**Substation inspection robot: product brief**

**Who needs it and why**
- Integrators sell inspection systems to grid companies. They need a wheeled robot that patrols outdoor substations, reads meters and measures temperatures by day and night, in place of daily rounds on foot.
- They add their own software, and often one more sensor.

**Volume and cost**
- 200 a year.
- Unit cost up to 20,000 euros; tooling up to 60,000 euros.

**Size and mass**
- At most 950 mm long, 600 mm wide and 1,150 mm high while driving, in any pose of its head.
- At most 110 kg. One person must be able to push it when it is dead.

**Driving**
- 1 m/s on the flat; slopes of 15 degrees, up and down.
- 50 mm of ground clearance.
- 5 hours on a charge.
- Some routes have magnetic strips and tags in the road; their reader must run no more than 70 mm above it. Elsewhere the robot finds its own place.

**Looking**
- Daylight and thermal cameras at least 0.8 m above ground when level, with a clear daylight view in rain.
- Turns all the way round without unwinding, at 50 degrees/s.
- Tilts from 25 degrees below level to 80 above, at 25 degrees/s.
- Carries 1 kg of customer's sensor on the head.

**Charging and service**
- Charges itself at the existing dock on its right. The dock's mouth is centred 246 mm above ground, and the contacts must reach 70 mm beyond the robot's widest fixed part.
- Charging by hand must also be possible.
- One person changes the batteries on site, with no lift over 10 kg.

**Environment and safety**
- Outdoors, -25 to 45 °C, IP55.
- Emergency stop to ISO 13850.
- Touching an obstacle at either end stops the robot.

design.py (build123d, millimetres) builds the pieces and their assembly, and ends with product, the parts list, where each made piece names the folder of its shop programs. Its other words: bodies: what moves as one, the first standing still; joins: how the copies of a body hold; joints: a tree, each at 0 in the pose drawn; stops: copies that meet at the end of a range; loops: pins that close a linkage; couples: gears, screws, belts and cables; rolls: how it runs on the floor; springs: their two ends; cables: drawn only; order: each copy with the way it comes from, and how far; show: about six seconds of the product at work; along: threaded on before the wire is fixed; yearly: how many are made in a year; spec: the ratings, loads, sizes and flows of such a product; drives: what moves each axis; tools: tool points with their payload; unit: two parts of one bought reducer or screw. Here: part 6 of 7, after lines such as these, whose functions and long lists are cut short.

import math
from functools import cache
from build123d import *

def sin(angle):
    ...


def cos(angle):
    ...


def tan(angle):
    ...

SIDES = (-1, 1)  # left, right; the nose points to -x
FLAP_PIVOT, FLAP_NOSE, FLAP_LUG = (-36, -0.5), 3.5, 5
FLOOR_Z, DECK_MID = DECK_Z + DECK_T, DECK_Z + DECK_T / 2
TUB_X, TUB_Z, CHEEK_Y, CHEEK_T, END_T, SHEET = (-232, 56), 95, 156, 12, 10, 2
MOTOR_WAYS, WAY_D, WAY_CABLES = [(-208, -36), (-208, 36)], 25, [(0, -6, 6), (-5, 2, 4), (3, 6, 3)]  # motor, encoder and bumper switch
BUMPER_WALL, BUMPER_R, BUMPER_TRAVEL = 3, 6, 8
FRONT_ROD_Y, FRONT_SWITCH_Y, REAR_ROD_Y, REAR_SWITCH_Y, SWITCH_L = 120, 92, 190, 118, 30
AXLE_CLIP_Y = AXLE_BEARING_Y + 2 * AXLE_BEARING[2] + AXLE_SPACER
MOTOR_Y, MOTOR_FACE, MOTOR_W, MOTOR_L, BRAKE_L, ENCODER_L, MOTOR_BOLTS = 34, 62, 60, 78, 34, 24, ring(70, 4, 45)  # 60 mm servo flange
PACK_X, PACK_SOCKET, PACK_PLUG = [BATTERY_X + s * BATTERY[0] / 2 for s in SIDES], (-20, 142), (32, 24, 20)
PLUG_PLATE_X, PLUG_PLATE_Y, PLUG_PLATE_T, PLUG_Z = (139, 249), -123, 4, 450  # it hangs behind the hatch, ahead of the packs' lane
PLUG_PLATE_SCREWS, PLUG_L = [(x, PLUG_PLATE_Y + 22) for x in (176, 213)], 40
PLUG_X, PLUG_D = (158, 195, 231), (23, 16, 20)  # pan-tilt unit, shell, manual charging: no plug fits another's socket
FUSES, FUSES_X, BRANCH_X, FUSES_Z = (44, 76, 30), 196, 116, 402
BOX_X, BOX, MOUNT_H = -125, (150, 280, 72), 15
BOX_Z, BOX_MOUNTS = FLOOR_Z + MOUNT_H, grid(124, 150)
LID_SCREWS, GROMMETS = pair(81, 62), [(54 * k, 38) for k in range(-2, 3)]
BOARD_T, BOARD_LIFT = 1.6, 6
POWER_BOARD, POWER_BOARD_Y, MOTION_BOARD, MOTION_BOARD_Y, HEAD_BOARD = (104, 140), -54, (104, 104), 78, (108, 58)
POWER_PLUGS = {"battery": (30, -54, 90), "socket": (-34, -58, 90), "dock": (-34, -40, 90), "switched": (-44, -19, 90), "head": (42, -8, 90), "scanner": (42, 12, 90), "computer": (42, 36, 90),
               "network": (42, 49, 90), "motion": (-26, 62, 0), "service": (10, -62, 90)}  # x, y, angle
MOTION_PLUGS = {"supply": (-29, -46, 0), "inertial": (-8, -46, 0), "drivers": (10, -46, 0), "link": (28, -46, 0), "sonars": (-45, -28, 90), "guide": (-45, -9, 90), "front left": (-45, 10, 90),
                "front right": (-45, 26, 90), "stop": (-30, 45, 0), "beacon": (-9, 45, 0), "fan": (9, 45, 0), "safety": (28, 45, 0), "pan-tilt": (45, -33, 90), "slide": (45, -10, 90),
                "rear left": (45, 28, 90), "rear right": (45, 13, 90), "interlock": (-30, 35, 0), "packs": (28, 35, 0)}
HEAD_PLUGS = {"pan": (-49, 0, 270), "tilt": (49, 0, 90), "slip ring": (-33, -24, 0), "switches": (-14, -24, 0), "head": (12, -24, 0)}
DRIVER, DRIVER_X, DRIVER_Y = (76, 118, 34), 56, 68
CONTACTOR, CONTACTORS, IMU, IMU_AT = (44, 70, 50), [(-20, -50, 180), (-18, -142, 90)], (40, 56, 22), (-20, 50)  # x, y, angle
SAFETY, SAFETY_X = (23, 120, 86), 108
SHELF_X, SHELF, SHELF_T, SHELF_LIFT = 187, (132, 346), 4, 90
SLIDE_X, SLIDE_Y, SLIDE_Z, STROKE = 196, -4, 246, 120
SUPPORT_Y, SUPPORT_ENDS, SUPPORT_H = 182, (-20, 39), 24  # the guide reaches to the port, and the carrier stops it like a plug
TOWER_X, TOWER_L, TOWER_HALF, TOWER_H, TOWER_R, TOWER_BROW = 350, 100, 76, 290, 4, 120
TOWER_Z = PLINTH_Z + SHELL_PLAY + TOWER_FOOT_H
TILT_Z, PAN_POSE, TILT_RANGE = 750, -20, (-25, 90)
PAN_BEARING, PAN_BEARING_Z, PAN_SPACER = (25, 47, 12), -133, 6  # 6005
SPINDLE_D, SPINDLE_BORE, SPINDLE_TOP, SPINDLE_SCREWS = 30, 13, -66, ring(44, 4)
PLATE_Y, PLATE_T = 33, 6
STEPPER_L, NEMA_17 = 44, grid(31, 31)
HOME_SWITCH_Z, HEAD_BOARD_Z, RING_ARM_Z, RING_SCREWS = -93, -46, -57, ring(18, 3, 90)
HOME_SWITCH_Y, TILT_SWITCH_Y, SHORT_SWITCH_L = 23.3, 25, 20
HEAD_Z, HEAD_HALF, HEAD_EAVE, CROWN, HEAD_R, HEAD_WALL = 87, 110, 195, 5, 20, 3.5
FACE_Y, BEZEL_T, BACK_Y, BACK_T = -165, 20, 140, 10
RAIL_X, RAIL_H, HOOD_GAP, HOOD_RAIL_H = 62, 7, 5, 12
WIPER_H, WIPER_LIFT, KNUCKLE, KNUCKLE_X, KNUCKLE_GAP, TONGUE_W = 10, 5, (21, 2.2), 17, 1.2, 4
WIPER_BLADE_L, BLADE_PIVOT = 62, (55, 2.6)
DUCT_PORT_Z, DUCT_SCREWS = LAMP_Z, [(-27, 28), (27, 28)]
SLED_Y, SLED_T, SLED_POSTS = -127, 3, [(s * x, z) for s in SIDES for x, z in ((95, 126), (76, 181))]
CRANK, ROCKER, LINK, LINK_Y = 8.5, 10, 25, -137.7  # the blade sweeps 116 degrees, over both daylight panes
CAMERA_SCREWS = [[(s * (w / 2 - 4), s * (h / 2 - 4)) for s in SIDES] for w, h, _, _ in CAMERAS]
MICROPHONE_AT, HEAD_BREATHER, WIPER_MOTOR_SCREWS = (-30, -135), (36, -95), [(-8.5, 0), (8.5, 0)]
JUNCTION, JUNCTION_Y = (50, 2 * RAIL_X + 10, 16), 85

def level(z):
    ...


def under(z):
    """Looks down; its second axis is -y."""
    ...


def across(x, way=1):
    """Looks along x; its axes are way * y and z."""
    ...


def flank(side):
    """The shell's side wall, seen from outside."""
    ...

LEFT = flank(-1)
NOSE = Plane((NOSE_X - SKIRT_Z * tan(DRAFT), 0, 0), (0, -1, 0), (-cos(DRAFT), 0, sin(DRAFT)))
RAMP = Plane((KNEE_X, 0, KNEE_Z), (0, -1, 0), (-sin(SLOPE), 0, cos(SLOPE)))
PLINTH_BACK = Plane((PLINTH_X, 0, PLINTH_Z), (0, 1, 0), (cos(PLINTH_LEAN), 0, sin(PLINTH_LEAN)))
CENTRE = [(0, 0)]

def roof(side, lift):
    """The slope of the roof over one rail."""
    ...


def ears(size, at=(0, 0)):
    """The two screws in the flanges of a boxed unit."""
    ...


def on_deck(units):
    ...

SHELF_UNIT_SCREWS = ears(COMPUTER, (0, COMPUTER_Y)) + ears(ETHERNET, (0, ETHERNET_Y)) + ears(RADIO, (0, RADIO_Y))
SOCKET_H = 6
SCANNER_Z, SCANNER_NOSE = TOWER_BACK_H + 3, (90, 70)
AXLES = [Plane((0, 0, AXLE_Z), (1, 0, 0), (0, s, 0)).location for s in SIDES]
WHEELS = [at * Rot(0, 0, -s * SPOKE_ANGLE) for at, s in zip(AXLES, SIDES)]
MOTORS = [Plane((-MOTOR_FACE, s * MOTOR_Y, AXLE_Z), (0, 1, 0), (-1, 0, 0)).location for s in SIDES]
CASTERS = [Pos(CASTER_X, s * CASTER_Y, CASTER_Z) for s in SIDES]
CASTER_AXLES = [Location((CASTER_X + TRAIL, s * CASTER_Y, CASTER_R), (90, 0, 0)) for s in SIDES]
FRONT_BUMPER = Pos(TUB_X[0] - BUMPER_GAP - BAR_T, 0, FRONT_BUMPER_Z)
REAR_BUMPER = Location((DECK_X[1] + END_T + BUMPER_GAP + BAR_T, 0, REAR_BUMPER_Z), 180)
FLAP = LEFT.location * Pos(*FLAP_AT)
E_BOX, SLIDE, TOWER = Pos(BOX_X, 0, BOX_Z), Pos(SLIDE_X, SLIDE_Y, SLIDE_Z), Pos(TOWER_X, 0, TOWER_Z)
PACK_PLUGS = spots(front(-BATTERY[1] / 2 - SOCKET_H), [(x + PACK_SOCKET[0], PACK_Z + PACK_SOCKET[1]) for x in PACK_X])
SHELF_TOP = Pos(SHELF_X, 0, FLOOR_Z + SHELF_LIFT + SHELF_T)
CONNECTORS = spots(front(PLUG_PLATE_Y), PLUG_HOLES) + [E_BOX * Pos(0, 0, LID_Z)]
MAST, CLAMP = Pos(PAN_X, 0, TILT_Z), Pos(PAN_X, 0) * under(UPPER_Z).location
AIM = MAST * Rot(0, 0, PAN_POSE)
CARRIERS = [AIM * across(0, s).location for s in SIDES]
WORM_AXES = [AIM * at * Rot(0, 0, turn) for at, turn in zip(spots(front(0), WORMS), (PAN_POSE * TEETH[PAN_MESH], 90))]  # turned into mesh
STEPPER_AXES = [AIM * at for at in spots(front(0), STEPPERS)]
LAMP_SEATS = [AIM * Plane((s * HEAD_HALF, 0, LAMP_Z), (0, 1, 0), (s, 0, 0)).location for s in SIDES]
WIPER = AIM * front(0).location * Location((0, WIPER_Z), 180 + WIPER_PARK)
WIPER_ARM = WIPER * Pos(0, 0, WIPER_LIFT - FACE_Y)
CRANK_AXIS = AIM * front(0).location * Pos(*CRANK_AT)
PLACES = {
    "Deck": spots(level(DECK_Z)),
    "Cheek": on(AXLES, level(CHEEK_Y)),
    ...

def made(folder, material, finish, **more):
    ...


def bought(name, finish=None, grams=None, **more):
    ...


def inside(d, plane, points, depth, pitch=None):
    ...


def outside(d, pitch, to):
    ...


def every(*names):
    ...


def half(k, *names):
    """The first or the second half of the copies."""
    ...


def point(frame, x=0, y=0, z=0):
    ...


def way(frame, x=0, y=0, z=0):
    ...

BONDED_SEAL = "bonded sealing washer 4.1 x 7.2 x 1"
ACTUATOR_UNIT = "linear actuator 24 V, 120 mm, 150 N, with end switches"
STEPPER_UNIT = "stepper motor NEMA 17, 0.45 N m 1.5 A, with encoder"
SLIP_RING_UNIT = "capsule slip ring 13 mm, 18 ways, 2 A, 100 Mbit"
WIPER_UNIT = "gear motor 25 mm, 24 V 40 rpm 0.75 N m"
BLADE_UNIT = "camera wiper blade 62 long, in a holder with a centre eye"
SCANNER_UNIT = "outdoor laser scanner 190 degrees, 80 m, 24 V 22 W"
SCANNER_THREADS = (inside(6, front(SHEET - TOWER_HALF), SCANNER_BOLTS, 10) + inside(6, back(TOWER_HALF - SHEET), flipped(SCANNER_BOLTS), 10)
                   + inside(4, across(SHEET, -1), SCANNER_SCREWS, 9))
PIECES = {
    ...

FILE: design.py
    "Radio": bought("dual-band radio bridge, 5.8 and 2.4 GHz, 12 V 8 W", "grey paint", 300),
    "Unit screw": bought("ISO4762 M4x8", "stainless steel"),
    "Slide base": made("slide_base", "aluminium 6061-T6", "aluminium"),
    "Clevis": made("clevis", "mild steel S235", "zinc steel"),
    "Clevis screw": bought("ISO4762 M4x8", "stainless steel"),
    "Clevis bolt": bought("ISO4762 M6x55", "stainless steel"),
    "Clevis nut": bought("ISO7040 M6"),
    "Push rod": bought(ACTUATOR_UNIT, "aluminium", 650),
    "Push ram": bought(ACTUATOR_UNIT, "stainless steel", 150),
    "Lower support": made("lower_support", "aluminium 6061-T6", "aluminium"),
    "Upper support": made("upper_support", "aluminium 6061-T6", "aluminium"),
    "Support screw": bought("ISO4762 M4x50", "stainless steel"),
    "Slide key": bought("parallel key DIN 6885 A 5x5x16", "steel", 3),
    "Contact carrier": made("contact_carrier", "acetal (POM)", "black plastic"),
    "Ram pin": bought("grooved pin ISO 8740, 5 x 24", "steel", 4),
    "Target pin": bought("grooved pin ISO 8740, 5 x 8", "steel", 1),
    "Blade": made("blade", "copper", "copper"),
    "Blade screw": bought("ISO7380 M4x12", "stainless steel"),
    "Dock switch": bought("inductive proximity switch M8x1 x 30, 24 V", "steel", 15, threads=outside(8, 1, SWITCH_L)),
    "Retract switch": bought("inductive proximity switch M8x1 x 30, 24 V", "steel", 15, threads=outside(8, 1, SWITCH_L)),
    "Shell": made("shell", "ASA", "white paint"),
    "Shell bracket": made("shell_bracket", "aluminium 5052-H32", "aluminium"),
    "Bracket nut": bought("CLINCH M5"),
    "Shell screw": bought("ISO4762 M5x16", "stainless steel"),
    "Port seal": made("port_seal", "foam", "grey foam"),
    "Hatch gasket": made("hatch_gasket", "foam", "grey foam"),
    "Hatch shim": made("hatch_shim", "rubber EPDM", "grey rubber"),
    "Hatch frame": made("hatch_frame", "aluminium 5052-H32", "aluminium"),
    "Hatch nut": bought("CLINCH M4"),
    "Hatch": made("hatch", "ASA", "white paint"),
    "Hatch stiffener": made("hatch_stiffener", "aluminium 5052-H32", "aluminium"),
    "Hatch screw": bought("ISO7380 M4x14", "stainless steel"),
    "Panel gasket": made("panel_gasket", "foam", "grey foam"),
    "Panel shim": made("panel_shim", "rubber EPDM", "grey rubber"),
    "Panel frame": made("panel_frame", "aluminium 5052-H32", "aluminium"),
    "Panel nut": bought("CLINCH M4"),
    "Front panel": made("front_panel", "ASA", "white paint"),
    "Panel stiffener": made("panel_stiffener", "aluminium 5052-H32", "aluminium"),
    "Panel screw": bought("ISO7380 M4x10", "stainless steel"),
    "Pull": made("pull", "PA12", "white paint"),
    "Sonar pod": made("sonar_pod", "PA12", "white paint"),
    "Sonar": bought("ultrasonic range sensor 18 mm, 12 V", "light grey plastic", 25),
    "Socket well": made("socket_well", "PA12", "white paint"),
    "Flap": made("flap", "PA12", "white paint"),
    "Flap pin": bought("ISO2338 2x45"),
    "Flap magnet": bought("MAGNET 4x2"),
    "Charge socket": bought("manual charging socket M20, 2 poles of 20 A and a break contact that the plug opens", "steel", 35, threads=outside(20, 1, -16)),
    "Socket nut": bought("panel nut M20x1", "steel", 5, threads=inside(20, under(0), CENTRE, 4, 1)),
    "Socket cap": bought("rubber sealing cap 20", "black rubber", 3, material="rubber EPDM"),
    "Grille duct": made("grille_duct", "PA12", "white plastic"),
    "Grille mesh": bought("water-repellent filter mesh for a 92 mm fan", "light grey plastic", 6),
    "Speaker spacer": bought("nylon spacer 3.6 x 7 x 6", "white plastic", 0.2),
    "Speaker": bought("weatherproof loudspeaker 8 ohm 10 W", "black plastic", 260),
    "Speaker screw": bought("TAPPING 3.5x19"),
    "Fan": bought("fan 92 mm 12 V 2 W, with finger guard", "black plastic", 110),
    "Grille screw": bought("TAPPING 3.5x13"),
    "Collar": made("collar", "ASA", "white paint"),
    "Collar seal": made("collar_seal", "foam", "grey foam"),
    "Beacon": bought("LED status beacon M22 24 V 1 W", "black plastic", 30, threads=outside(22, 1.5, -22)),
    "Beacon dome": bought("LED status beacon M22 24 V 1 W", "#a9ad9c plastic", 15),
    "Stop button": bought("emergency stop button 22 mm, two normally closed contacts", "red plastic", 60, threads=outside(22, 1.5, -40)),
    "Deck nut": bought("panel nut M22x1.5", "black plastic", 3, threads=inside(22, under(0), CENTRE, 5, 1.5)),
    "Antenna": bought("whip antenna 5.8 GHz on an M12 bulkhead socket", "stainless steel", 55, threads=outside(12, 1, -14)),
    "Antenna nut": bought("panel nut M12x1", "steel", 2, threads=inside(12, under(0), CENTRE, 3, 1)),
    "Antenna pod": made("antenna_pod", "PA12", "white paint"),
    "Stub antenna": bought("stub antenna 2.4 GHz on an M12 bulkhead socket", "black plastic", 25, threads=outside(12, 1, -14)),
    "Main switch": bought("rotary switch M19, 48 V 2 A", "chrome", 70, threads=outside(19, 1, -26)),
    "Switch nut": bought("panel nut M19x1", "steel", 4, threads=inside(19, under(0), CENTRE, 4, 1)),
    "Tower cable seal": bought("slit sealing insert 24, ways of 4 and 5", "black rubber", 8, material="rubber EPDM"),
    "Tower sleeve": bought("stainless spacer 6.4 x 12 x 7", "stainless steel", 4),
    "Tower seal": bought("closed-cell foam washer 12 x 26 x 3", "black foam", 0.2, material="foam"),
    "Tower foot": made("tower_foot", "aluminium A356", "white paint"),
    "Tower": made("tower", "aluminium 5052-H32", "white paint"),
    "Tower screw": bought("ISO4762 M6x35", "stainless steel"),
    "Tower back": made("tower_back", "aluminium 5052-H32", "white paint"),
    "Tower nut": bought("CLINCH M3"),
    "Tower back screw": bought("ISO7380 M3x6", "stainless steel"),
    "Scanner": bought(SCANNER_UNIT, "white paint", 3500, threads=SCANNER_THREADS),
    "Scanner optic": bought(SCANNER_UNIT, "black plastic", 200),
    "Scanner bolt": bought("ISO4762 M6x10", "stainless steel"),
    "Scanner screw": bought("ISO4762 M4x10", "stainless steel"),

    "Tower cap": made("tower_cap", "PA12", "white paint"),
    "Head foot": made("head_foot", "aluminium 6061-T6", "white paint"),
    "Foot screw": bought("ISO4762 M8x30", "stainless steel"),
    "Spindle": made("spindle", "stainless steel 303", "stainless steel"),
    "Spindle O-ring": bought("ORING 53x1.5"),
    "Spindle screw": bought("ISO4762 M5x16", "stainless steel"),
    "Neck": made("neck", "aluminium 6061-T6", "aluminium"),
    "Neck O-ring": bought("ORING 61x1.5"),
    "Neck screw": bought("ISO4762 M4x12", "stainless steel"),
    "Pan bearing inner": bought("BEARING 6005"),
    "Pan bearing outer": bought("BEARING 6005"),
    "Pan inner spacer": made("pan_inner_spacer", "stainless steel 303", "stainless steel"),
    "Pan outer spacer": made("pan_outer_spacer", "aluminium 6061-T6", "aluminium"),
    "Pan circlip": bought("internal retaining clip DIN 472 47x1.75", "blackened steel", 6, flexible=True, material="spring steel"),
    "Pan seal": bought("shaft seal DIN 3760 30x47x6", "black rubber", 9, material="rubber NBR"),
    "Wheel key": bought("parallel key DIN 6885 A 8x7x16", "steel", 6),
    "Worm wheel": made("worm_wheel", "phosphor bronze", "bronze"),
    "Tilt worm wheel": made("tilt_worm_wheel", "phosphor bronze", "bronze"),
    "Home screw": bought("ISO4026 M5x10", "stainless steel"),
    "Worm wheel screw": bought("ISO4026 M5x8", "stainless steel"),
    "Spindle nut": bought("locknut KM5 M25x1.5", "steel", 25, threads=inside(25, under(0), CENTRE, 7, 1.5)),
    "Slip ring": bought(SLIP_RING_UNIT, "black plastic", 15),
    "Slip ring rotor": bought(SLIP_RING_UNIT, "black plastic", 6),
    "Slip ring screw": bought("ISO4762 M2.5x6", "stainless steel"),
    "Slip ring arm": made("slip_ring_arm", "aluminium 5052-H32", "aluminium"),
    "Ring arm nut": bought("CLINCH M3"),
    "Ring arm screw": bought("ISO4762 M3x10", "stainless steel"),
    "Pan housing": made("pan_housing", "aluminium A356", "white paint"),
    "Breather": bought("membrane vent M5, IP67", "stainless steel", 2, threads=outside(5, 0.8, -5)),
    "Tilt shaft": made("tilt_shaft", "stainless steel 303", "stainless steel"),
    "Trip key": bought("parallel key DIN 6885 A 8x7x16", "steel", 6),
    "Trip ring": made("trip_ring", "mild steel S235", "zinc steel"),
    "Trip screw": bought("ISO4026 M5x6", "stainless steel"),
    "Tilt carrier": made("tilt_carrier", "aluminium 6061-T6", "aluminium"),
    "Tilt bearing inner": bought("BEARING 6804"),
    "Tilt bearing outer": bought("BEARING 6804"),
    "Tilt shim": bought("shim ring 28 x 32 x 0.3", "steel", 0.4),
    "Tilt seal": bought("shaft seal 20x28x4", "black rubber", 2, material="rubber NBR"),
    "Carrier O-ring": bought("ORING 37x1.5"),
    "Carrier screw": bought("ISO10642 M4x12", "stainless steel"),
    "Motor plate": made("motor_plate", "aluminium 6061-T6", "aluminium"),
    "Board plate": made("board_plate", "aluminium 6061-T6", "aluminium"),
    "Plate dowel": bought("ISO2338 4x12"),
    "Plate screw": bought("ISO4762 M4x16", "stainless steel"),
    "Plate washer": bought("ISO7089 M4", "stainless steel"),
    "Eccentric": made("eccentric", "stainless steel 303", "stainless steel"),
    "Eccentric screw": bought("ISO4762 M4x20", "stainless steel"),
    "Stop bar": bought("hardened dowel pin ISO 8734, 12 x 80", "steel", 71),
    "Tilt switch": bought("inductive proximity switch M8x1 x 20, range 4 mm, 24 V", "steel", 9, threads=outside(8, 1, SHORT_SWITCH_L)),
    "Home switch": bought("inductive proximity switch M8x1 x 20, range 2 mm, 24 V", "steel", 9, threads=outside(8, 1, SHORT_SWITCH_L)),
    "Head switch nut": bought("ISO4035 M8x1"),
    "Worm": made("worm", "alloy steel 42CrMo4", "steel"),
    "Tilt worm": made("tilt_worm", "alloy steel 42CrMo4", "steel"),
    "Worm bearing inner": bought("BEARING 608"),
    "Worm bearing outer": bought("BEARING 608"),
    "Worm shim": bought("shim ring DIN 988 16 x 22 x 0.3", "steel", 0.4),
    "Stepper": bought(STEPPER_UNIT, "black paint", 270, threads=inside(3, Plane.XY, NEMA_17, 5)),
    "Stepper rotor": bought(STEPPER_UNIT, "steel", 80),
    "Stepper encoder": bought(STEPPER_UNIT, "black plastic", 25),
    "Stepper screw": bought("ISO4762 M3x10", "stainless steel"),
    "Motor pulley": bought("GT2 pulley, 20 teeth, bore 5", "aluminium", 6, threads=inside(3, across(7), [(0, 2.5)], 4.5)),
    "Tilt motor pulley": bought("GT2 pulley, 16 teeth, bore 5, 10 wide", "aluminium", 5, threads=inside(3, across(7), [(0, 2.5)], 4.5)),
    "Worm pulley": bought("GT2 pulley, 40 teeth, bore 8", "aluminium", 15, threads=inside(3, across(8.5), [(0, 2.5)], 4.5)),
    "Tilt pulley": bought("GT2 pulley, 62 teeth, bore 8, 10 wide", "aluminium", 44, threads=inside(3, across(8.5), [(0, 2.5)], 4.5)),
    "Motor pulley screw": bought("ISO4026 M3x5", "stainless steel"),
    "Worm pulley screw": bought("ISO4026 M3x5", "stainless steel"),
    "Belt": bought("toothed belt GT2-146, 6 wide", "black rubber", 2, material="rubber CR"),
    "Tilt belt": bought("toothed belt GT2-150, 10 wide", "black rubber", 3, material="rubber CR"),
    "Board spacer": bought("nylon spacer 3.2 x 6 x 6", "white plastic", 0.2),
    "Head board": made("head_board", "FR4", "green plastic"),
    "Head board screw": bought("ISO4762 M3x12", "stainless steel"),
    "Cover gasket": made("cover_gasket", "rubber EPDM", "grey rubber"),
    "Pan cover": made("pan_cover", "aluminium A356", "white paint"),
    "Cover washer": bought(BONDED_SEAL, "zinc steel", 0.2),
    "Low cover screw": bought("ISO4762 M4x30", "stainless steel"),
    "High cover screw": bought("ISO7380 M4x16", "stainless steel"),
    "Tilt arm": made("tilt_arm", "aluminium 6061-T6", "white paint"),
    "Clamp screw": bought("ISO4762 M5x40", "stainless steel"),
    "Arm set screw": bought("ISO4026 M5x12", "stainless steel"),
    "Cradle": made("cradle", "aluminium 6061-T6", "white paint"),
    "Arm screw": bought("ISO7380 M5x20", "stainless steel"),
    "Cradle screw": bought("ISO10642 M5x16", "stainless steel"),
    "Head cable seal": bought("slit sealing insert 11, two ways of 3.5", "black rubber", 0.6, material="rubber EPDM"),
    "Cable duct": made("cable_duct", "PA12", "white paint"),
    "Duct screw": bought("ISO7380 M3x10", "stainless steel"),
    "Shaft plug": bought("sealing plug 11", "white plastic", 1, material="TPE"),
    "Camera tube": made("camera_tube", "aluminium 6063-T6", "white paint"),
    "Bezel": made("bezel", "aluminium 6061-T6", "white paint"),
    "Head back": made("head_back", "aluminium 6061-T6", "white paint"),
    "Head gasket": made("head_gasket", "rubber EPDM", "grey rubber"),
    "Tie rod": bought("ROD M4x300"),
    "Dome washer": bought(BONDED_SEAL, "zinc steel", 0.2),
    "Dome nut": bought("DIN1587 M4"),
    "Hood": made("hood", "aluminium 5052-H32", "white paint"),
    "Hood buffer": bought("FOOT 6x3", "light grey rubber"),
    "Hood screw": bought("ISO7380 M4x8", "stainless steel"),
    "Window plate": made("window_plate", "aluminium 6061-T6", "black paint"),
    "Zoom pane": bought("coated glass window 50 x 3", "clear", 15, material="glass"),
    "Thermal pane": bought("germanium window 52 x 3", "#3a3d42 paint", 34, material="glass"),
    "Wide pane": bought("coated glass window 32 x 3", "clear", 6, material="glass"),
    "Zoom gasket": bought("double-sided acrylic sealing tape, ring 44 x 51.5 x 0.5", "black plastic", 0.2),
    "Zoom sealant": bought("neutral glazing silicone, bead 1 x 3 round 50", "black rubber", 0.5, material="silicone"),
    "Thermal gasket": bought("double-sided acrylic sealing tape, ring 46 x 53.5 x 0.5", "black plastic", 0.2),
    "Thermal sealant": bought("neutral glazing silicone, bead 1 x 3 round 52", "black rubber", 0.5, material="silicone"),
    "Wide gasket": bought("double-sided acrylic sealing tape, ring 26 x 33.5 x 0.5", "black plastic", 0.2),
    "Wide sealant": bought("neutral glazing silicone, bead 1 x 3 round 32", "black rubber", 0.5, material="silicone"),
    "Camera sled": made("camera_sled", "aluminium 5052-H32", "black paint"),
    "Sled spacer": bought("aluminium spacer 4.3 x 8 x 18", "aluminium", 2),
    "Sled post screw": bought("ISO4762 M4x30", "stainless steel"),
    "Sled nut": bought("CLINCH M4"),
    "Sled washer": bought(BONDED_SEAL, "zinc steel", 0.2),
    "Sled screw": bought("ISO7380 M4x14", "stainless steel"),
    "Zoom camera": bought("1080p network camera, 30x zoom, 12 V 5 W", "dark grey paint", 420, threads=inside(3, Plane.XY, CAMERA_SCREWS[0], 6)),
    "Thermal camera": bought("thermal imager 640 x 480, autofocus, 12 V 4 W", "dark grey paint", 480, threads=inside(3, Plane.XY, CAMERA_SCREWS[1], 6)),
    "Wide camera": bought("wide-angle network camera 12 V 2 W", "dark grey paint", 60, threads=inside(3, Plane.XY, CAMERA_SCREWS[2], 6)),
    "Camera screw": bought("ISO4762 M3x8", "stainless steel"),
    "Junction": bought("four-port Ethernet unit with terminal strip, 12 V 1 W", "#27496d paint", 120, threads=inside(4, level(6), ears(JUNCTION), 6)),
    "Junction washer": bought(BONDED_SEAL, "zinc steel", 0.2),
    "Junction screw": bought("ISO7380 M4x14", "stainless steel"),
    "Microphone": bought("weatherproof microphone capsule 10 mm", "black plastic", 3),
    "Wiper motor": bought(WIPER_UNIT, "steel", 100, threads=inside(3, Plane.XY, WIPER_MOTOR_SCREWS, 6)),
    "Wiper motor shaft": bought(WIPER_UNIT, "steel", 2),
    "Wiper motor screw": bought("ISO10642 M3x8", "stainless steel"),
    "Crank": made("crank", "brass C360", "brass"),
    "Crank screw": bought("ISO4026 M3x8", "stainless steel"),
    "Park magnet": bought("MAGNET 4x2"),
    "Sled grommet": bought("grommet 5 x 2.5 x 3", "black rubber", 0.5, material="rubber EPDM"),
    "Park sensor": bought("Hall sensor in a flange case, 5 V, open collector", "black plastic", 4),
    "Park sensor screw": bought("ISO7380 M3x10", "stainless steel"),
    "Wiper link": made("wiper_link", "phosphor bronze", "bronze"),
    "Link pin": made("link_pin", "stainless steel 303", "stainless steel"),
    "Rocker": made("rocker", "brass C360", "brass"),
    "Wiper shaft": made("wiper_shaft", "stainless steel 303", "stainless steel"),
    "Wiper seal": bought("ORING 4.2x1"),
    "Wiper bush": made("wiper_bush", "phosphor bronze", "nickel"),
    "Wiper hub": made("wiper_hub", "aluminium 6061-T6", "aluminium"),
    "Wiper spring": made("wiper_spring", "stainless steel 304", "stainless steel"),
    "Knuckle pin": bought("ISO2338 2x10", "stainless steel"),
    "Wiper arm": made("wiper_arm", "aluminium 6061-T6", "aluminium"),
    "Wiper screw": bought("ISO4026 M3x4", "stainless steel"),
    "Wiper washer": bought("ISO7089 M3", "stainless steel"),
    "Wiper end screw": bought("ISO4762 M3x6", "stainless steel"),
    "Wiper blade": bought(BLADE_UNIT, "black rubber", 0.5, material="rubber EPDM"),
    "Blade holder": bought(BLADE_UNIT, "blackened steel", 2.5),
    "Blade pivot": bought("ISO4026 M3x8", "stainless steel"),
    "Lamp bracket": made("lamp_bracket", "aluminium 6061-T6", "white paint"),
    "Lamp can screw": bought("ISO10642 M4x14", "stainless steel"),
    "Lamp bracket screw": bought("ISO7380 M4x12", "stainless steel"),
    "Sensor hole washer": bought(BONDED_SEAL, "zinc steel", 0.2),
    "Sensor hole screw": bought("ISO7380 M4x8", "stainless steel"),
    "Cable bush": bought("nylon cable bush 4.5 x 6.4 x 24", "black plastic", 0.5),
    "Lamp can": made("lamp_can", "aluminium 6061-T6", "white paint"),
    "White lamp": bought("LED spot module 12 V 5 W with driver", "white plastic", 35),
    "Infrared lamp": bought("infrared LED spot module 12 V 5 W with driver", "black plastic", 35),
    "Lamp gasket": made("lamp_gasket", "rubber EPDM", "grey rubber"),
    "Lamp glass": bought("toughened glass disc 45.6 x 3", "clear", 12, material="glass"),
    "Lamp ring": made("lamp_ring", "aluminium 6061-T6", "white paint"),
    "Lamp ring screw": bought("ISO4762 M3x10", "stainless steel"),
}

BODIES = {
    "frame": ["Deck-1"],
    "left wheel": half(0, "Axle", "Axle bearing inner", "Axle inner spacer", "Axle nut washer", "Axle nut", "Drive key", "Coupling", "Coupling screw", "Reducer output", "Hub key", "Hub",
        "Axle washer", "Axle screw", "Wheel", "Tyre", "Wheel screw", "Wheel cap", "Cap screw"),
    "right wheel": half(1, "Axle", "Axle bearing inner", "Axle inner spacer", "Axle nut washer", "Axle nut", "Drive key", "Coupling", "Coupling screw", "Reducer output", "Hub key", "Hub",
        "Axle washer", "Axle screw", "Wheel", "Tyre", "Wheel screw", "Wheel cap", "Cap screw"),
    "left rotor": half(0, "Reducer input", "Drive rotor", "Motor key"),
    "right rotor": half(1, "Reducer input", "Drive rotor", "Motor key"),
    "left release": half(0, "Brake release"),
    "right release": half(1, "Brake release"),
    "left caster": half(0, "Caster fork"),
    "right caster": half(1, "Caster fork"),
    "left caster wheel": half(0, "Caster wheel", "Caster tyre"),
    "right caster wheel": half(1, "Caster wheel", "Caster tyre"),
    "front bumper": half(0, "Bumper rod", "Bumper washer", "Bumper screw") + every("Front bar", "Front bumper"),
    "rear bumper": half(1, "Bumper rod", "Bumper washer", "Bumper screw") + every("Rear bar", "Rear bumper"),
    "charger": every("Push ram", "Contact carrier", "Ram pin", "Target pin", "Blade", "Blade screw", "Dock switch"),
    "flap": every("Flap") + half(1, "Flap magnet"),
    "pan": half(0, "Breather") + every("Neck", "Neck O-ring", "Neck screw", "Pan bearing outer", "Pan outer spacer", "Pan circlip", "Pan seal", "Slip ring rotor", "Slip ring arm",
        "Ring arm nut", "Ring arm screw", "Pan housing", "Tilt carrier", "Tilt bearing outer", "Tilt seal", "Carrier O-ring", "Carrier screw", "Motor plate",
        "Board plate", "Plate dowel", "Plate screw", "Plate washer", "Eccentric", "Eccentric screw", "Stop bar", "Tilt switch", "Home switch", "Head switch nut", "Worm bearing outer", "Stepper", "Stepper encoder",
        "Stepper screw", "Belt", "Tilt belt", "Tilt shim", "Worm shim", "Board spacer", "Head board", "Head board screw", "Cover gasket", "Pan cover", "Cover washer", "Low cover screw", "High cover screw"),
    "head": half(1, "Wheel key", "Breather") + every("Tilt worm wheel", "Worm wheel screw", "Tilt shaft", "Trip key", "Trip ring", "Trip screw", "Tilt bearing inner", "Tilt arm", "Clamp screw",
        "Arm set screw", "Cradle", "Arm screw", "Cradle screw", "Head cable seal", "Cable duct", "Duct screw", "Shaft plug", "Camera tube", "Bezel", "Head back",
        "Head gasket", "Tie rod", "Dome washer", "Dome nut", "Hood", "Hood buffer", "Hood screw", "Window plate", "Zoom pane", "Thermal pane", "Wide pane", "Camera sled", "Sled spacer",
        "Zoom gasket", "Thermal gasket", "Wide gasket", "Zoom sealant", "Thermal sealant", "Wide sealant", "Sled grommet", "Park sensor", "Park sensor screw",
        "Sled post screw", "Sled nut", "Sled washer", "Sled screw", "Zoom camera", "Thermal camera", "Wide camera", "Camera screw", "Junction", "Junction washer",
        "Junction screw", "Microphone", "Wiper motor", "Wiper motor screw", "Wiper bush", "Lamp bracket", "Lamp can screw", "Lamp bracket screw", "Sensor hole washer", "Sensor hole screw", "Cable bush",
        "Lamp can", "White lamp", "Infrared lamp", "Lamp gasket", "Lamp glass", "Lamp ring", "Lamp ring screw"),
    "pan worm": every("Worm") + half(0, "Worm bearing inner", "Worm pulley screw") + every("Worm pulley"),
    "tilt worm": every("Tilt worm") + half(1, "Worm bearing inner", "Worm pulley screw") + every("Tilt pulley"),
    "pan rotor": half(0, "Stepper rotor", "Motor pulley screw") + every("Motor pulley"),
    "tilt rotor": half(1, "Stepper rotor", "Motor pulley screw") + every("Tilt motor pulley"),
    "crank": every("Wiper motor shaft", "Crank", "Crank screw", "Park magnet") + half(0, "Link pin"),
    "link": every("Wiper link"),
    "wiper": half(1, "Link pin") + every("Rocker", "Wiper shaft", "Wiper seal", "Wiper hub", "Wiper spring", "Wiper screw", "Wiper washer", "Wiper end screw"),
    "wiper arm": every("Wiper arm", "Knuckle pin", "Blade pivot"),
    "wiper blade": every("Blade holder", "Wiper blade"),
}


def joined(how, first, second):
    """Joins the copies of one piece, in equal shares, to those of another."""
    a, b = (every(n) if n in PLACES else [n] for n in (first, second))
    return [[copy, b[k * len(b) // len(a)], how] for k, copy in enumerate(a)]


PRESSED = [("Axle bearing inner", "Axle"), ("Axle seal", "Axle housing"), ("Hub key", "Axle"), ("Motor key", "Drive rotor"), ("Slide key", "Lower support"), ("Board standoff", "Electronics box"),
           ("Drive key-1", "Reducer output-1"), ("Drive key-2", "Axle-1"), ("Drive key-3", "Reducer output-2"), ("Drive key-4", "Axle-2"),
           ("Bumper bush-1", "Nose plate"), ("Bumper bush-2", "Nose plate"), ("Bumper bush-3", "Tail plate"), ("Bumper bush-4", "Tail plate"),
           ("Ram pin", "Contact carrier"), ("Target pin", "Contact carrier"), ("Pan bearing inner", "Spindle"), ("Pan seal", "Neck"),
           ("Wheel key-1", "Spindle"), ("Wheel key-2", "Tilt shaft"), ("Trip key", "Tilt shaft"), ("Tilt bearing inner", "Tilt shaft"), ("Tilt seal", "Tilt carrier"),
           ("Worm bearing inner-1", "Worm"), ("Worm bearing inner-2", "Worm"), ("Worm bearing inner-3", "Tilt worm"), ("Worm bearing inner-4", "Tilt worm"),
           ("Worm bearing outer-1", "Motor plate"), ("Worm bearing outer-3", "Motor plate"),
           ("Plate dowel", "Pan housing"), ("Stop bar", "Board plate"), ("Shaft plug", "Tilt shaft"), ("Wiper bush", "Bezel"),
           ("Link pin-1", "Crank"), ("Link pin-2", "Rocker"), ("Belly nut", "Belly pan"), ("Socket cap", "Charge socket"), ("Box nut", "Electronics box"),
           ("Tower nut", "Tower back"), ("Ring arm nut", "Slip ring arm"), ("Hatch nut", "Hatch frame"), ("Panel nut", "Panel frame"), ("Bracket nut", "Shell bracket"), ("Sled nut", "Camera sled"),
           ("Head cable seal-1", "Tilt shaft"), ("Head cable seal-2", "Camera tube"), ("Tower cable seal", "Upper deck"), ("Deck bush", "Deck"), ("Guide cable seal", "Deck"),
           ("Pedestal pin", "Pedestal"), ("Knuckle pin", "Wiper arm"), ("Tray stud", "Battery tray"), ("Keeper nut", "Battery tray"), ("Pack plug", "Battery")]
BONDED = [("Tyre", "Wheel"), ("Caster tyre", "Caster wheel"),  # the caster's tyre comes moulded on
          *[bond for n in ("Hatch", "Panel") for bond in ((f"{n} shim", "Shell"), (f"{n} frame", f"{n} shim"), (f"{n} gasket", f"{n} frame"))],
          *[(copy, "Shell" if k < 4 else "Panel frame") for k, copy in enumerate(every("Shell bracket"))], ("Pull-1", "Hatch"), ("Pull-2", "Front panel"),
          ("Sonar pod", "Front panel"), ("Sonar", "Sonar pod"), ("Socket well", "Shell"), ("Flap pin", "Socket well"), ("Flap magnet-1", "Socket well"), ("Flap magnet-2", "Flap"), ("Grille duct", "Shell"),
          ("Collar", "Shell"), ("Collar seal", "Collar"), ("Strap foam", "Battery strap"), ("Cable bush", "Lamp can"), ("Cable bush", "Camera tube"),
          ("Tower cap", "Tower"), ("Slip ring rotor", "Slip ring arm"), ("Window plate", "Bezel"),
          *[(f"{n} {seal}", to) for n in ("Zoom", "Thermal", "Wide") for seal in ("gasket", "sealant") for to in (f"{n} pane", "Window plate")], ("Microphone", "Camera tube"), ("Park magnet", "Crank"),
          ("Hatch stiffener", "Hatch"), ("Release seal", "Belly pan"), ("Corner seal", "Tail plate"), ("Slot cover", "Deck"), ("Keeper foam", "Pack keeper"), ("Antenna pod", "Shell"),
          ("Arch seal", "Arch liner"), ("Side seal", "Deck"), ("Nose seal", "Deck"), ("Tail seal", "Tail plate"), ("Port seal", "Shell"), ("Panel stiffener", "Front panel"), ("Hood buffer", "Hood"),
          ("White lamp", "Lamp can-1"), ("Infrared lamp", "Lamp can-2"), ("Head gasket-1", "Bezel"), ("Head gasket-2", "Camera tube")]
# Every screw and nut is also set with a sealing thread locker
JOINS = [*[j for a, b in PRESSED for j in joined("press", a, b)], *[j for a, b in BONDED for j in joined("glue", a, b)],
         *joined("clamp", "Tilt arm", "Tilt shaft"), *joined("clamp", "Pedestal clamp", "Pedestal"),
         *joined("weld", "Tower", "Tower foot"), *joined("weld", "Arch liner", "Splash guard")]  # TIG, round the outside

UP, DOWN, AHEAD, ASTERN = Vector(0, 0, 1), Vector(0, 0, -1), Vector(-1, 0, 0), Vector(1, 0, 0)
GAZE, BEAM = way(AIM, y=-1), way(AIM, x=1)


def hinge(name, parent, moves, at, axis, **more):
    return {"name": name, "type": "hinge", "on": parent, "moves": moves, "at": at, "axis": axis, **more}


def slide(name, moves, at, axis, travel):
    return {"name": name, "type": "slide", "on": "frame", "moves": moves, "at": at, "axis": axis, "range": [0, travel]}


FLAP_OPEN, KNUCKLE_OPEN, BLADE_ROCK = 126.5, 9, 1.85
JOINTS = [
    *[joint for k, side in enumerate(("left", "right")) for joint in (
        hinge(f"{side} wheel", "frame", f"{side} wheel", point(AXLES[k], z=AXLE_CLIP_Y - 16), [0, -1, 0]),
        hinge(f"{side} rotor", "frame", f"{side} rotor", point(MOTORS[k]), AHEAD),
        hinge(f"{side} release", "frame", f"{side} release", point(PLACES["Brake release"][k]), UP, range=[0, 90], holds_by=half(k, "Brake release", "Drive brake")),
        hinge(f"{side} swivel", "frame", f"{side} caster", point(CASTERS[k], z=-20), UP),
        hinge(f"{side} caster wheel", f"{side} caster", f"{side} caster wheel", point(CASTER_AXLES[k]), [0, -1, 0]))],
    hinge("pan", "frame", "pan", point(MAST, z=PAN_BEARING_Z + 15), UP),
    hinge("tilt", "pan", "head", point(AIM), -BEAM, range=TILT_RANGE),
    *[joint for k, axis in enumerate(("pan", "tilt")) for joint in (
        hinge(f"{axis} worm", "pan", f"{axis} worm", point(WORM_AXES[k]), GAZE),
        hinge(f"{axis} rotor", "pan", f"{axis} rotor", point(STEPPER_AXES[k], z=PLATE_Y), GAZE))],
    hinge("wiper crank", "head", "crank", point(CRANK_AXIS, z=-SLED_Y), GAZE),
    hinge("wiper link", "crank", "link", point(CRANK_AXIS, 0, CRANK, -LINK_Y - 1), GAZE),
    hinge("wiper", "head", "wiper", point(WIPER, z=-FACE_Y - 10), -GAZE),
    hinge("wiper knuckle", "wiper", "wiper arm", point(WIPER_ARM, KNUCKLE[0], 0, KNUCKLE[1]), way(WIPER, y=-1), range=[0, KNUCKLE_OPEN]),
    hinge("blade rock", "wiper arm", "wiper blade", point(WIPER_ARM, BLADE_PIVOT[0], 0, BLADE_PIVOT[1]), way(WIPER, y=-1),
          range=[-BLADE_ROCK, BLADE_ROCK], after={"wiper knuckle": KNUCKLE_OPEN}, holds_by="load"),
    slide("charge", "charger", point(SLIDE, y=SUPPORT_Y), [0, 1, 0], STROKE),
    # Each bumper also rocks 2 degrees on its rods
    slide("front bumper", "front bumper", point(FRONT_BUMPER), ASTERN, BUMPER_TRAVEL),
    slide("rear bumper", "rear bumper", point(REAR_BUMPER), AHEAD, BUMPER_TRAVEL),
    hinge("flap", "frame", "flap", point(FLAP, FLAP_PIVOT[0], 0, FLAP_PIVOT[1]), way(FLAP, y=-1), range=[0, FLAP_OPEN], holds_by="hand"),  # it swings free, and two magnets keep it shut
]


# Order of assembly

def put(copies, source=None, travel=60):
    copies = [copies] if isinstance(copies, str) else copies
    step = {"put": [c for name in copies for c in (every(name) if name in PLACES else [name])]}
    return step if source is None else {**step, "from": source, "travel": travel}


def stack(copies, source, travel=60):
    """One after the other, from the same side."""
    return [put(c, source, travel) for c in copies]


def led(copies, *moves):
    """Comes in by several straight moves."""
    return {**put(copies), "path": list(moves)}


def group(name, steps, source, travel):
    return [{"group": name, "steps": steps}, put("@" + name, source, travel)]


def with_nuts(sheet, nuts, *sides):
    """A sheet takes its clinch nuts before it goes in."""
    return {"group": sheet, "steps": [put(sheet), *[put(half(k, nuts) if sides[1:] else nuts, side, 20) for k, side in enumerate(sides)]]}


def rings(name, number):
    return [f"{name} inner-{number}", f"{name} outer-{number}"]


def drive_steps(k):
    n, out, keyed, set_from = k + 1, way(AXLES[k], z=1), way(WHEELS[k], x=1), way(WHEELS[k], cos(135), sin(135))
    axle = [put(f"Axle-{n}"), *stack([rings("Axle bearing", 2 * n), [f"Axle inner spacer-{n}", f"Axle outer spacer-{n}"], rings("Axle bearing", 2 * n - 1), f"Axle nut washer-{n}", f"Axle nut-{n}"], -out, 80),
            put(f"Drive key-{2 * n}", keyed), put(f"Coupling-{n}", -out), put(f"Coupling screw-{2 * n}", set_from)]
    cartridge = [put(f"Axle housing-{n}"), *group(f"axle {n}", axle, out, 110), *stack([f"Axle circlip-{n}", f"Axle seal-{n}"], out), put(f"Hub key-{n}", keyed)]
    gear = [put(half(k, "Reducer", "Reducer output", "Reducer input")), put(f"Drive key-{2 * n - 1}", keyed),
            *group(f"motor {n}", [put(half(k, "Drive motor", "Drive rotor", "Drive brake", "Brake release", "Drive encoder")), put(f"Motor key-{n}", way(MOTORS[k], x=1))], AHEAD, 60),
            put(half(k, "Motor screw"), AHEAD, 150), put(f"Bell-{n}", out)]
    unit = [put(f"Cheek-{n}"), *group(f"gear motor {n}", gear, -out, 30), put(half(k, "Reducer screw"), out, 80), *group(f"cartridge {n}", cartridge, out, 70),
            put(half(k, "Housing screw"), out, 80), put(f"Coupling screw-{2 * n - 1}", set_from, 35)]
    return group(f"drive unit {n}", unit, DOWN, 40)


def wheel_steps(k):
    n, out = k + 1, way(AXLES[k], z=1)
    return [*stack([f"Hub-{n}", f"Axle washer-{n}", f"Axle screw-{n}"], out), *group(f"wheel {n}", [put(f"Wheel-{n}"), put(f"Tyre-{n}", -out, 70)], out, 70),
            *stack([half(k, "Wheel screw"), f"Wheel cap-{n}", half(k, "Cap screw")], out)]


def wheel_house_steps(k):
    n, out = k + 1, way(AXLES[k], z=1)
    return group(f"wheel house {n}", [put(f"Splash guard-{n}"), put(f"Arch liner-{n}", out), put(f"Arch seal-{n}", UP)], out, 90)


def guide_steps(k, plate, out):
    return [put(plate), put(half(k, "Bumper bush"), out), put(half(k, "Bumper rod"), -out), *stack([half(k, "Bumper switch"), half(k, "Bumper switch nut")], out)]


def lamp_steps(k, module):
    n, out = k + 1, way(LAMP_SEATS[k], z=1)
    lamp = [put(f"Lamp can-{n}"), *stack([module, f"Lamp gasket-{n}", f"Lamp glass-{n}", f"Lamp ring-{n}", half(k, "Lamp ring screw")], GAZE),
            *stack([f"Lamp bracket-{n}", half(k, "Lamp can screw", "Cable bush")], -out)]
    return [*group(f"lamp {n}", lamp, out, 30), put(half(k, "Lamp bracket screw"), out, 90)]


def carrier_steps(k):
    n, out = k + 1, way(CARRIERS[k], z=1)
    carrier = [put(f"Tilt carrier-{n}"), *stack([f"Tilt seal-{n}", f"Tilt shim-{n}", f"Carrier O-ring-{n}"], -out)]
    return [put(rings("Tilt bearing", n), out), *group(f"tilt carrier {n}", carrier, out, 40), put(half(k, "Carrier screw"), out)]


PORT_SIDE, STARBOARD = LEFT.z_dir, flank(1).z_dir
BELT_DRIVES = [("Belt-1", "Motor pulley-1", "Worm pulley-1"), ("Tilt belt-1", "Tilt motor pulley-1", "Tilt pulley-1")]
WORM_DRIVES = [["Worm-1", "Worm wheel-1"], ["Tilt worm-1", "Tilt worm wheel-1"]]
CHARGER_STEPS = [
    *stack(["Slide base", every("Damper screw")[4:], "Clevis", "Clevis screw", "Lower support", "Slide key"], UP),
    *group("contact head", [put("Contact carrier"), *stack(["Target pin", "Blade", "Blade screw"], UP), put("Dock switch", [0, 1, 0]), put(["Push rod", "Push ram"], [0, -1, 0]), put("Ram pin", UP)], UP, 60),
    put("Clevis bolt", ASTERN), put("Clevis nut", AHEAD, 20), *stack(["Upper support", "Support screw", "Retract switch"], UP)]
SHELL_STEPS = [
    put("Shell"), *group("hatch frame", [put("Hatch frame"), put("Hatch nut", -PORT_SIDE, 20), put("Hatch shim", PORT_SIDE)], -PORT_SIDE, 25), put("Hatch gasket", PORT_SIDE),
    *group("panel frame", [put("Panel frame"), put(every("Panel nut")[:4], -RAMP.z_dir, 20), put(every("Panel nut")[4:], -NOSE.z_dir, 20), put("Panel shim", RAMP.z_dir)], -RAMP.z_dir, 25),
    put("Panel gasket", RAMP.z_dir), put("Port seal", -STARBOARD),
    *group("well", [put("Socket well"), *stack(["Flap magnet-1", "Charge socket", "Socket cap"], PORT_SIDE), put("Socket nut", -PORT_SIDE),
                    *group("flap", [put("Flap"), put("Flap magnet-2", -PORT_SIDE)], PORT_SIDE, 20), put("Flap pin", -LEFT.y_dir, 100)], -PORT_SIDE, 30),
    *stack(["Grille duct-1", "Grille mesh-1", "Speaker spacer", "Speaker", "Speaker screw"], -PORT_SIDE), *stack(["Grille duct-2", "Grille mesh-2", "Fan", "Grille screw"], -STARBOARD),
    *group("collar", [put("Collar"), put("Collar seal", DOWN)], UP, 60), put(["Beacon", "Beacon dome"], UP), put(["Stop button", "Antenna"], UP), put(["Deck nut", *every("Antenna nut")[:2]], DOWN),
    *group("antenna pod", [put("Antenna pod"), put("Stub antenna", UP, 30), led("Antenna nut-3", DOWN * 14, -STARBOARD * 40)], STARBOARD, 30),
    put("Main switch", PLINTH_BACK.z_dir), put("Switch nut", -PLINTH_BACK.z_dir)]
NECK_STEPS = [
    put("Neck"), put("Neck O-ring", UP), *stack([rings("Pan bearing", 2), ["Pan inner spacer", "Pan outer spacer"], rings("Pan bearing", 1), "Pan circlip", "Pan seal"], DOWN),
    put("Spindle", DOWN, 110), put("Spindle O-ring", DOWN), put("Wheel key-1", ASTERN), put("Worm wheel-1", UP), put("Home screw", AHEAD),
    *stack(["Spindle nut", ["Slip ring", "Slip ring rotor"], "Slip ring screw"], UP)]
MOTOR_PLATE_STEPS = [
    put("Motor plate"), *stack([rings("Worm bearing", 1), rings("Worm bearing", 3), *[half(k, "Stepper", "Stepper rotor", "Stepper encoder") for k in (0, 1)]], -GAZE), put("Stepper screw", GAZE)]
PAN_TILT_STEPS = [
    put("Pan housing"), *group("neck", NECK_STEPS, DOWN, 80), put(["Neck screw", "Breather-1"], DOWN), put(half(0, "Plate dowel"), GAZE), put(half(1, "Plate dowel"), -GAZE),
    *group("foot", [put("Pedestal"), put("Pedestal pin", ASTERN, 20), *stack(["Head foot", "Foot screw"], UP)], DOWN, 30), put("Spindle screw", DOWN, 170),
    with_nuts("Slip ring arm", "Ring arm nut", GAZE), led("@Slip ring arm", UP * 12, -GAZE * 80),
    put(["Tilt worm wheel", "Trip ring"], GAZE, 90), *group("tilt shaft", [put("Tilt shaft"), put(["Wheel key-2", "Trip key"], -GAZE)], BEAM, 200), *carrier_steps(0), *carrier_steps(1),
    put(["Worm wheel screw", "Trip screw"], GAZE),
    led("Worm-1", -BEAM * 4, GAZE * 100), led("Tilt worm", DOWN * 5, -BEAM * 2, GAZE * 100),
    *group("board plate", [put("Board plate"), *stack(["Worm shim", rings("Worm bearing", 2), rings("Worm bearing", 4)], GAZE)], -GAZE, 30),
    *stack([half(1, "Eccentric", "Plate washer"), half(1, "Eccentric screw", "Plate screw") + every("Ring arm screw")], -GAZE),
    *group("motor plate", MOTOR_PLATE_STEPS, GAZE, 90), *stack([half(0, "Eccentric", "Plate washer"), half(0, "Eccentric screw", "Plate screw") + ["Tilt switch-1"], "Head switch nut-1"], GAZE),
    *stack([["Stop bar", "Tilt switch-2", "Home switch"], every("Head switch nut")[1:]], -GAZE, 100),
    *[step for n, (its_belt, pinion, wheel), side in zip((1, 2), BELT_DRIVES, (UP, DOWN))
      for step in group(f"belt drive {n}", [put(its_belt), led(wheel, side * 3, GAZE * 20), led(pinion, side * -3.4, GAZE * 20)], GAZE, 30)],
    *[put(copy, way(at, z=1), 12) for name in ("Motor pulley screw", "Worm pulley screw") for copy, at in zip(every(name), PLACES[name])],
    *stack(["Board spacer", "Head board", "Head board screw"], -GAZE),
    *[step for k, out in enumerate((GAZE, -GAZE)) for step in stack([half(k, "Cover gasket"), half(k, "Pan cover"), half(k, "Cover washer"), half(k, "Low cover screw", "High cover screw")], out)],
    put("Tilt arm-1", -BEAM), *stack(["Tilt arm-2", "Shaft plug"], BEAM), put(["Clamp screw", "Arm set screw"], -GAZE)]
LINKAGE_STEPS = [put("Crank"), put("Park magnet", BEAM, 10), *stack(["Wiper link", "Link pin-1", "Rocker"], GAZE), put("Link pin-2", -GAZE)]  # on the press, before it meets the motor
SLED_STEPS = [
    put("Camera sled"), put("Sled nut", UP, 20), put(["Wiper motor", "Wiper motor shaft"], -GAZE), put("Wiper motor screw", GAZE), *group("linkage", LINKAGE_STEPS, GAZE, 30), put("Crank screw", -BEAM),
    put(["Zoom camera", "Thermal camera", "Wide camera"], -GAZE), *stack([["Park sensor", "Sled grommet"], ["Park sensor screw", "Camera screw"]], GAZE)]
WIPER_ARM_STEPS = [
    put("Wiper hub"), *stack(["Wiper spring", "Wiper arm"], way(WIPER, x=1), 30), put(["Blade holder", "Wiper blade"], -GAZE, 20), put(["Knuckle pin", "Blade pivot"], way(WIPER, y=-1), 20)]
FACE_STEPS = [
    put("Bezel"), put("Wiper bush", GAZE),
    put("Sled spacer", -GAZE), *group("sled", SLED_STEPS, -GAZE, 50), put("Sled post screw", -GAZE, 140),
    *group("wiper shaft", [put("Wiper shaft"), put("Wiper seal", GAZE)], GAZE, 50), put("Wiper screw-1", way(WIPER, x=-1), 120),
    *group("window", [put("Window plate"), *stack([["Zoom gasket", "Thermal gasket", "Wide gasket"], ["Zoom pane", "Thermal pane", "Wide pane"]], GAZE),
                      {**put(["Zoom sealant", "Thermal sealant", "Wide sealant"]), "in_place": "poured"}], GAZE, 60),
    *group("wiper arm", WIPER_ARM_STEPS, GAZE, 20), put("Wiper screw-2", way(WIPER, x=-1)), *stack(["Wiper washer", "Wiper end screw"], GAZE),
    put(["Tie rod", "Head gasket-1"], -GAZE, 150)]
HEAD_STEPS = [
    put("Camera tube"), put("Junction", -GAZE, 80), *stack(["Junction washer", "Junction screw", "Cradle", "Cradle screw"], DOWN), *group("face", FACE_STEPS, GAZE, 310),
    *stack(["Sled washer", ["Sled screw", "Microphone", "Breather-2"]], DOWN),
    *lamp_steps(0, "White lamp"), *lamp_steps(1, "Infrared lamp"), *stack(["Sensor hole washer", "Sensor hole screw"], BEAM), *group("hood", [put("Hood"), put("Hood buffer", DOWN)], UP, 80),
    *[put(half(k, "Hood screw"), way(AIM * roof(side, 0).location, z=1)) for k, side in enumerate(SIDES)]]
# The unit is built and tried on the bench. The head's back goes on last, when its leads are plugged into the junction.
UNIT_STEPS = [
    *PAN_TILT_STEPS, *group("head", HEAD_STEPS, UP, 40), put(half(0, "Arm screw"), -BEAM), put(half(1, "Arm screw"), BEAM), *stack(["Head cable seal", "Cable duct", "Duct screw"], -BEAM),
    *stack(["Head gasket-2", "Head back", "Dome washer", "Dome nut"], -GAZE)]
OUT_OF_HATCH = Vector(0, -450, 0)
TRAY_STEPS = [put("Battery tray"), put("Tray stud", UP, 20), put(["Keeper nut", "Tray spacer"], DOWN, 20)]
BATTERY_STEPS = [
    led("Battery-2", AHEAD * (PACK_X[1] - PACK_X[0]), OUT_OF_HATCH), led("Battery-1", OUT_OF_HATCH), {"group": "keeper", "steps": [put("Pack keeper"), put("Keeper foam", [0, 1, 0])]},
    led("@keeper", OUT_OF_HATCH), led("Keeper screw", UP * 15, OUT_OF_HATCH), led("Pack plug-2", Vector(0, -8, 0), AHEAD * 60, OUT_OF_HATCH), led("Pack plug-1", OUT_OF_HATCH)]
UPPER_DECK_STEPS = [
    put("Upper deck"), *stack([["Plug plate", "Pedestal clamp"], ["Plug plate screw", "Ring screw"]], DOWN, 110),
    *stack([["Head socket", "Harness socket-1", "Power socket", "Fuse block", "Branch fuse block"], "Fuse screw"], [0, -1, 0]), put(["Head socket nut", "Harness nut-1", "Power socket nut"], [0, 1, 0], 30)]
ORDER = [
    put("Deck"), put("Post", UP), put("Post screw", DOWN), *drive_steps(0), *drive_steps(1), *group("nose", guide_steps(0, "Nose plate", AHEAD), DOWN, 110), put("Frame screw", UP),
    *group("tail", guide_steps(1, "Tail plate", ASTERN), ASTERN, 30), put("Tail screw", ASTERN), *stack([["Caster pad", "Slot cover"], "Slot cover screw"], DOWN),
    *[put(half(k, "Caster plate", "Caster fork", "Caster wheel", "Caster tyre"), DOWN) for k in (0, 1)], put("Caster screw", DOWN, 200),
    *wheel_house_steps(0), *wheel_house_steps(1), put(["Damper", "Deck bush", "Guide cable seal", "Guard screw"], UP), *CHARGER_STEPS,
    *stack([["Servo driver", "Contactor", "Safety relay", "Power resistor", "Inertial unit"], every("Unit screw")[len(SHELF_UNIT_SCREWS):]], UP, 300),
    *group("box", [put("Electronics box"), put("Board standoff", DOWN), put(half(0, "Box nut"), ASTERN), put(half(1, "Box nut"), AHEAD),
                   put(every("Grommet")[:2], AHEAD), put(every("Grommet")[2:], ASTERN), *stack([["Power board", "Motion board"], "Board screw"], UP)], UP, 130),
    put(every("Damper screw")[:4], UP, 130), *group("lid", [put("Box lid"), put("Harness socket-2", UP), put("Harness nut-2", DOWN)], UP, 130),

    put(half(0, "Lid screw"), AHEAD), put(half(1, "Lid screw"), ASTERN, 30),
    *stack(["Shelf spacer", "Shelf", "Shelf screw", ["Computer", "Network hub", "Radio"], every("Unit screw")[:len(SHELF_UNIT_SCREWS)]], UP, 300),
    put(["Side seal", "Nose seal"], DOWN, 120), *stack(["Corner seal", "Tail seal"], UP),
    # The deck holds the brackets in their places while the shell is bonded to them.
    *[step for bracket, its_nut in zip(every("Shell bracket"), every("Bracket nut")) for step in group(f"{bracket} with nut", [put(bracket), put(its_nut, UP)], UP, 80)], put("Shell screw", DOWN, 130),
    *group("tray", TRAY_STEPS, UP, 300), put("Tray screw", DOWN, 40), put("Strap spacer", UP, 300),
    *[step for n in (1, 2) for step in group(f"strap {n}", [put(f"Battery strap-{n}"), put(f"Strap foam-{n}", DOWN)], UP, 80)], put("Strap screw", UP, 80),
    *group("upper deck", UPPER_DECK_STEPS, UP, 120), put("Upper screw", UP),
    *group("shell", SHELL_STEPS, UP, 450), with_nuts("Belly pan", "Belly nut", UP), *stack(["@Belly pan", "Skid", "Belly screw", "Release seal", "Guide sensor", "Guide screw"], DOWN, 130), led("Harness plug-2", UP * 40, AHEAD * 160),
    *group("front panel", [put("Front panel"), put("Pull-2", RAMP.z_dir), put(["Sonar pod", "Panel stiffener"], -RAMP.z_dir), put("Sonar", AHEAD)], RAMP.z_dir, 70),
    put(every("Panel screw")[:4], RAMP.z_dir), put(every("Panel screw")[4:], NOSE.z_dir),
    *stack([half(0, "Bumper spring"), "Front bar", "Front bumper", half(0, "Bumper washer"), half(0, "Bumper screw")], AHEAD, 70),
    *stack([half(1, "Bumper spring"), "Rear bar", "Rear bumper", half(1, "Bumper washer"), half(1, "Bumper screw")], ASTERN, 70), *wheel_steps(0), *wheel_steps(1),
    *stack(["Tower cable seal", "Tower sleeve", "Tower seal"], UP), *group("tower", [put("Tower foot"), put("Tower", UP)], UP, 60), put("Tower screw", UP, 330),
    with_nuts("Tower back", "Tower nut", [0, -1, 0], [0, 1, 0]), put("@Tower back", ASTERN), put(["Scanner", "Scanner optic"], ASTERN, 130),
    put(half(0, "Scanner bolt", "Tower back screw"), [0, -1, 0], 30), put(half(1, "Scanner bolt", "Tower back screw"), [0, 1, 0], 30), put("Scanner screw", AHEAD), put("Tower cap", UP),
    *group("pan-tilt unit", UNIT_STEPS, UP, 160), put("Pedestal screw", [0, -1, 0], 260), *BATTERY_STEPS, put(["Head plug", "Harness plug-1", "Power plug"], [0, -1, 0], 130),
    *group("hatch", [put("Hatch"), put("Pull-1", PORT_SIDE), put("Hatch stiffener", -PORT_SIDE)], PORT_SIDE, 50), put("Hatch screw", PORT_SIDE),
]


def cable(d, *runs, colour="black"):
    """Each run is a body and the corners of the cable's way on it; between two runs it hangs free."""
    through = []
    for body, *corners in runs:
        path = [point(AIM if body in ("pan", "head") else Location(), *p) for p in corners]
        ways = [(b - a).normalized() for a, b in zip(path, path[1:])]
        through.append([body, path[0], ways[0]])
        for corner, before, after in zip(path[1:], ways, ways[1:]):
            reach = 3.2 * d * tan(before.get_angle(after) / 2)
            through += [[body, corner - before * reach, before], [body, corner + after * reach, after]]
        through.append([body, path[-1], ways[-1]])
    return {"d": d, "finish": f"{colour} rubber", "through": through}


def lead(d, *corners, colour="black"):
    return cable(d, ("frame", *corners), colour=colour)


def cores(d, *corners, apart=(1, 1, 1)):
    """Plus and minus, as two single cores side by side."""
    path = [Vector(*p) for p in corners]
    shifts = [Vector(apart).normalized() * 0.75 * d for _ in path]
    for end, neighbour in ((0, 1), (-1, -2)):
        along = (path[end] - path[neighbour]).normalized()
        shifts[end] -= along * shifts[end].dot(along)
    return [lead(d, *[p + shift * s for p, shift in zip(path, shifts)], colour=colour) for s, colour in zip(SIDES, ("black", "red"))]


def from_box(plug, grommet, wall=1, y=0, z=0):
    """From a board's plug, up and out through a grommet in the rear wall (1) or the front wall (-1)."""
    u, v, _ = POWER_PLUGS.get(plug) or MOTION_PLUGS[plug]
    x, v, level_z = BOX_X + u, v + (POWER_BOARD_Y if plug in POWER_PLUGS else MOTION_BOARD_Y), LOOM_Z + z
    way_out = [] if grommet is None else [(BOX_X + wall * (BOX[0] / 2 + reach), GROMMETS[grommet][0] + y, level_z) for reach in (-12, 32 if wall > 0 else 20)]
    return [(x, v, BOX_Z + SHEET + BOARD_LIFT + BOARD_T), (x, v, level_z), *way_out]


def to_socket(size, x, y, z, rise=22):
    """Down into the row of sockets of a boxed unit."""
    return [(x + 9 - size[0] / 2, y, z + size[2] + SOCKET_H + h) for h in (rise, 0)]


def to_driver(y, top):
    return to_socket(DRIVER, DRIVER_X, y, FLOOR_Z, top - FLOOR_Z - DRIVER[2] - SOCKET_H)


def from_unit(size, unit, y, top):
    """Up out of the row of sockets of a unit on the deck."""
    return [point(on_deck([unit])[0], 9 - size[0] / 2, y, z) for z in (size[2] + SOCKET_H, top - FLOOR_Z)]


def from_contactor(k, y, top):
    return from_unit(CONTACTOR, CONTACTORS[k], y, top)


def from_safety(y, top):
    return from_unit(SAFETY, (SAFETY_X, 0, 0), y, top)


def from_fuses(x, z, y):
    """Out of the back of the main fuse block."""
    return [(FUSES_X + x, v, FUSES_Z + z) for v in (PLUG_PLATE_Y, y)]


def from_branch(x, y, low):
    """Down out of the branch fuse block."""
    return [(BRANCH_X + x, PLUG_PLATE_Y - y, z) for z in (FUSES_Z - FUSES[0] / 2, low)]


def pack_lead(k, rise=0):
    """From a pack's plug into the face of the main fuse block; the rear pack's passes over the front one's plug."""
    x, y, z = point(PACK_PLUGS[k], -PACK_PLUG[0] / 2, rise, PACK_PLUG[2] / 2)
    over, z_in = [(x - 14, y, z), (x - 46, y, z + 24)] * k, z + 24 * k
    return [(x, y, z), *over, (FUSES_X + 16, y, z_in), (FUSES_X + 16, PLUG_PLATE_Y - FUSES[2] - SOCKET_H * (1 - k), z_in)]


def from_plug(k, reach=27):
    return [point(CONNECTORS[k], z=PLUG_L + h) for h in (0, reach)]


def through_deck(at, side, high, low):
    return [(at[0], side * at[1], z) for z in (high, low)]


def behind_plate(k, y):
    """Along under the upper deck, and into the back of a socket of the plug plate."""
    return [(RISER_X + 40, y, PLUG_Z), (PLUG_X[k], y, PLUG_Z), point(CONNECTORS[k], z=-14)]


def to_shelf(size, y, top=400):
    return to_socket(size, SHELF_X, y, SHELF_TOP.position.Z, top - SHELF_TOP.position.Z - size[2] - SOCKET_H)


def from_head_board(plug):
    x, v, _ = HEAD_PLUGS[plug]
    return [(x, PLATE_Y + PLATE_T + BOARD_LIFT + BOARD_T + h, HEAD_BOARD_Z - v) for h in (0, 13)]


def from_junction(x, z=137):
    return [(x, JUNCTION_Y + 9 - JUNCTION[0] / 2, h) for h in (HEAD_Z + RAIL_H + JUNCTION[2] + SOCKET_H, z)]


def tilt_loop(x, y):
    """Over the tilt shaft and along its front; from there a loose bight turns back into its slot."""
    return [(x, 22, 22), (x, y, 22), (x, y, -12), (x + 18, y, -12)]


def through_tilt_shaft(y):
    return ("head", (11, y, -19), (-8, y, 0), (-107, y, 0), (-107, y, 36), (-122, y, 93), (-122, y, DUCT_PORT_Z), (-88 - y, y, DUCT_PORT_Z), *from_junction(-48 - 2 * y)[::-1])


RISER_X, ROOF_LOOM_Z, PLUG_LOOM_Y = BOX_X + BOX[0] / 2 + 32, 505, PLUG_PLATE_Y - PLUG_L - 27
LOOM_Z, MOTOR_END = BOX_Z + GROMMETS[0][1], -MOTOR_FACE - MOTOR_L - BRAKE_L - ENCODER_L
CORE = {10: 7, 6: 5.5, 2.5: 3.6, 1: 2.6}  # mm2: diameter of a fine-stranded single core for 125 C
MOTOR_LEAD, ENCODER_LEAD, BUMPER_LEAD = ((MOTOR_WAYS[1][0] + x, MOTOR_WAYS[1][1] + y) for x, y, _ in WAY_CABLES)
RING_Z, SCANNER_PLUG = TILT_Z + SPINDLE_TOP - 26, (TOWER_X + TOWER_L / 2, TOWER_Z + SCANNER_Z)
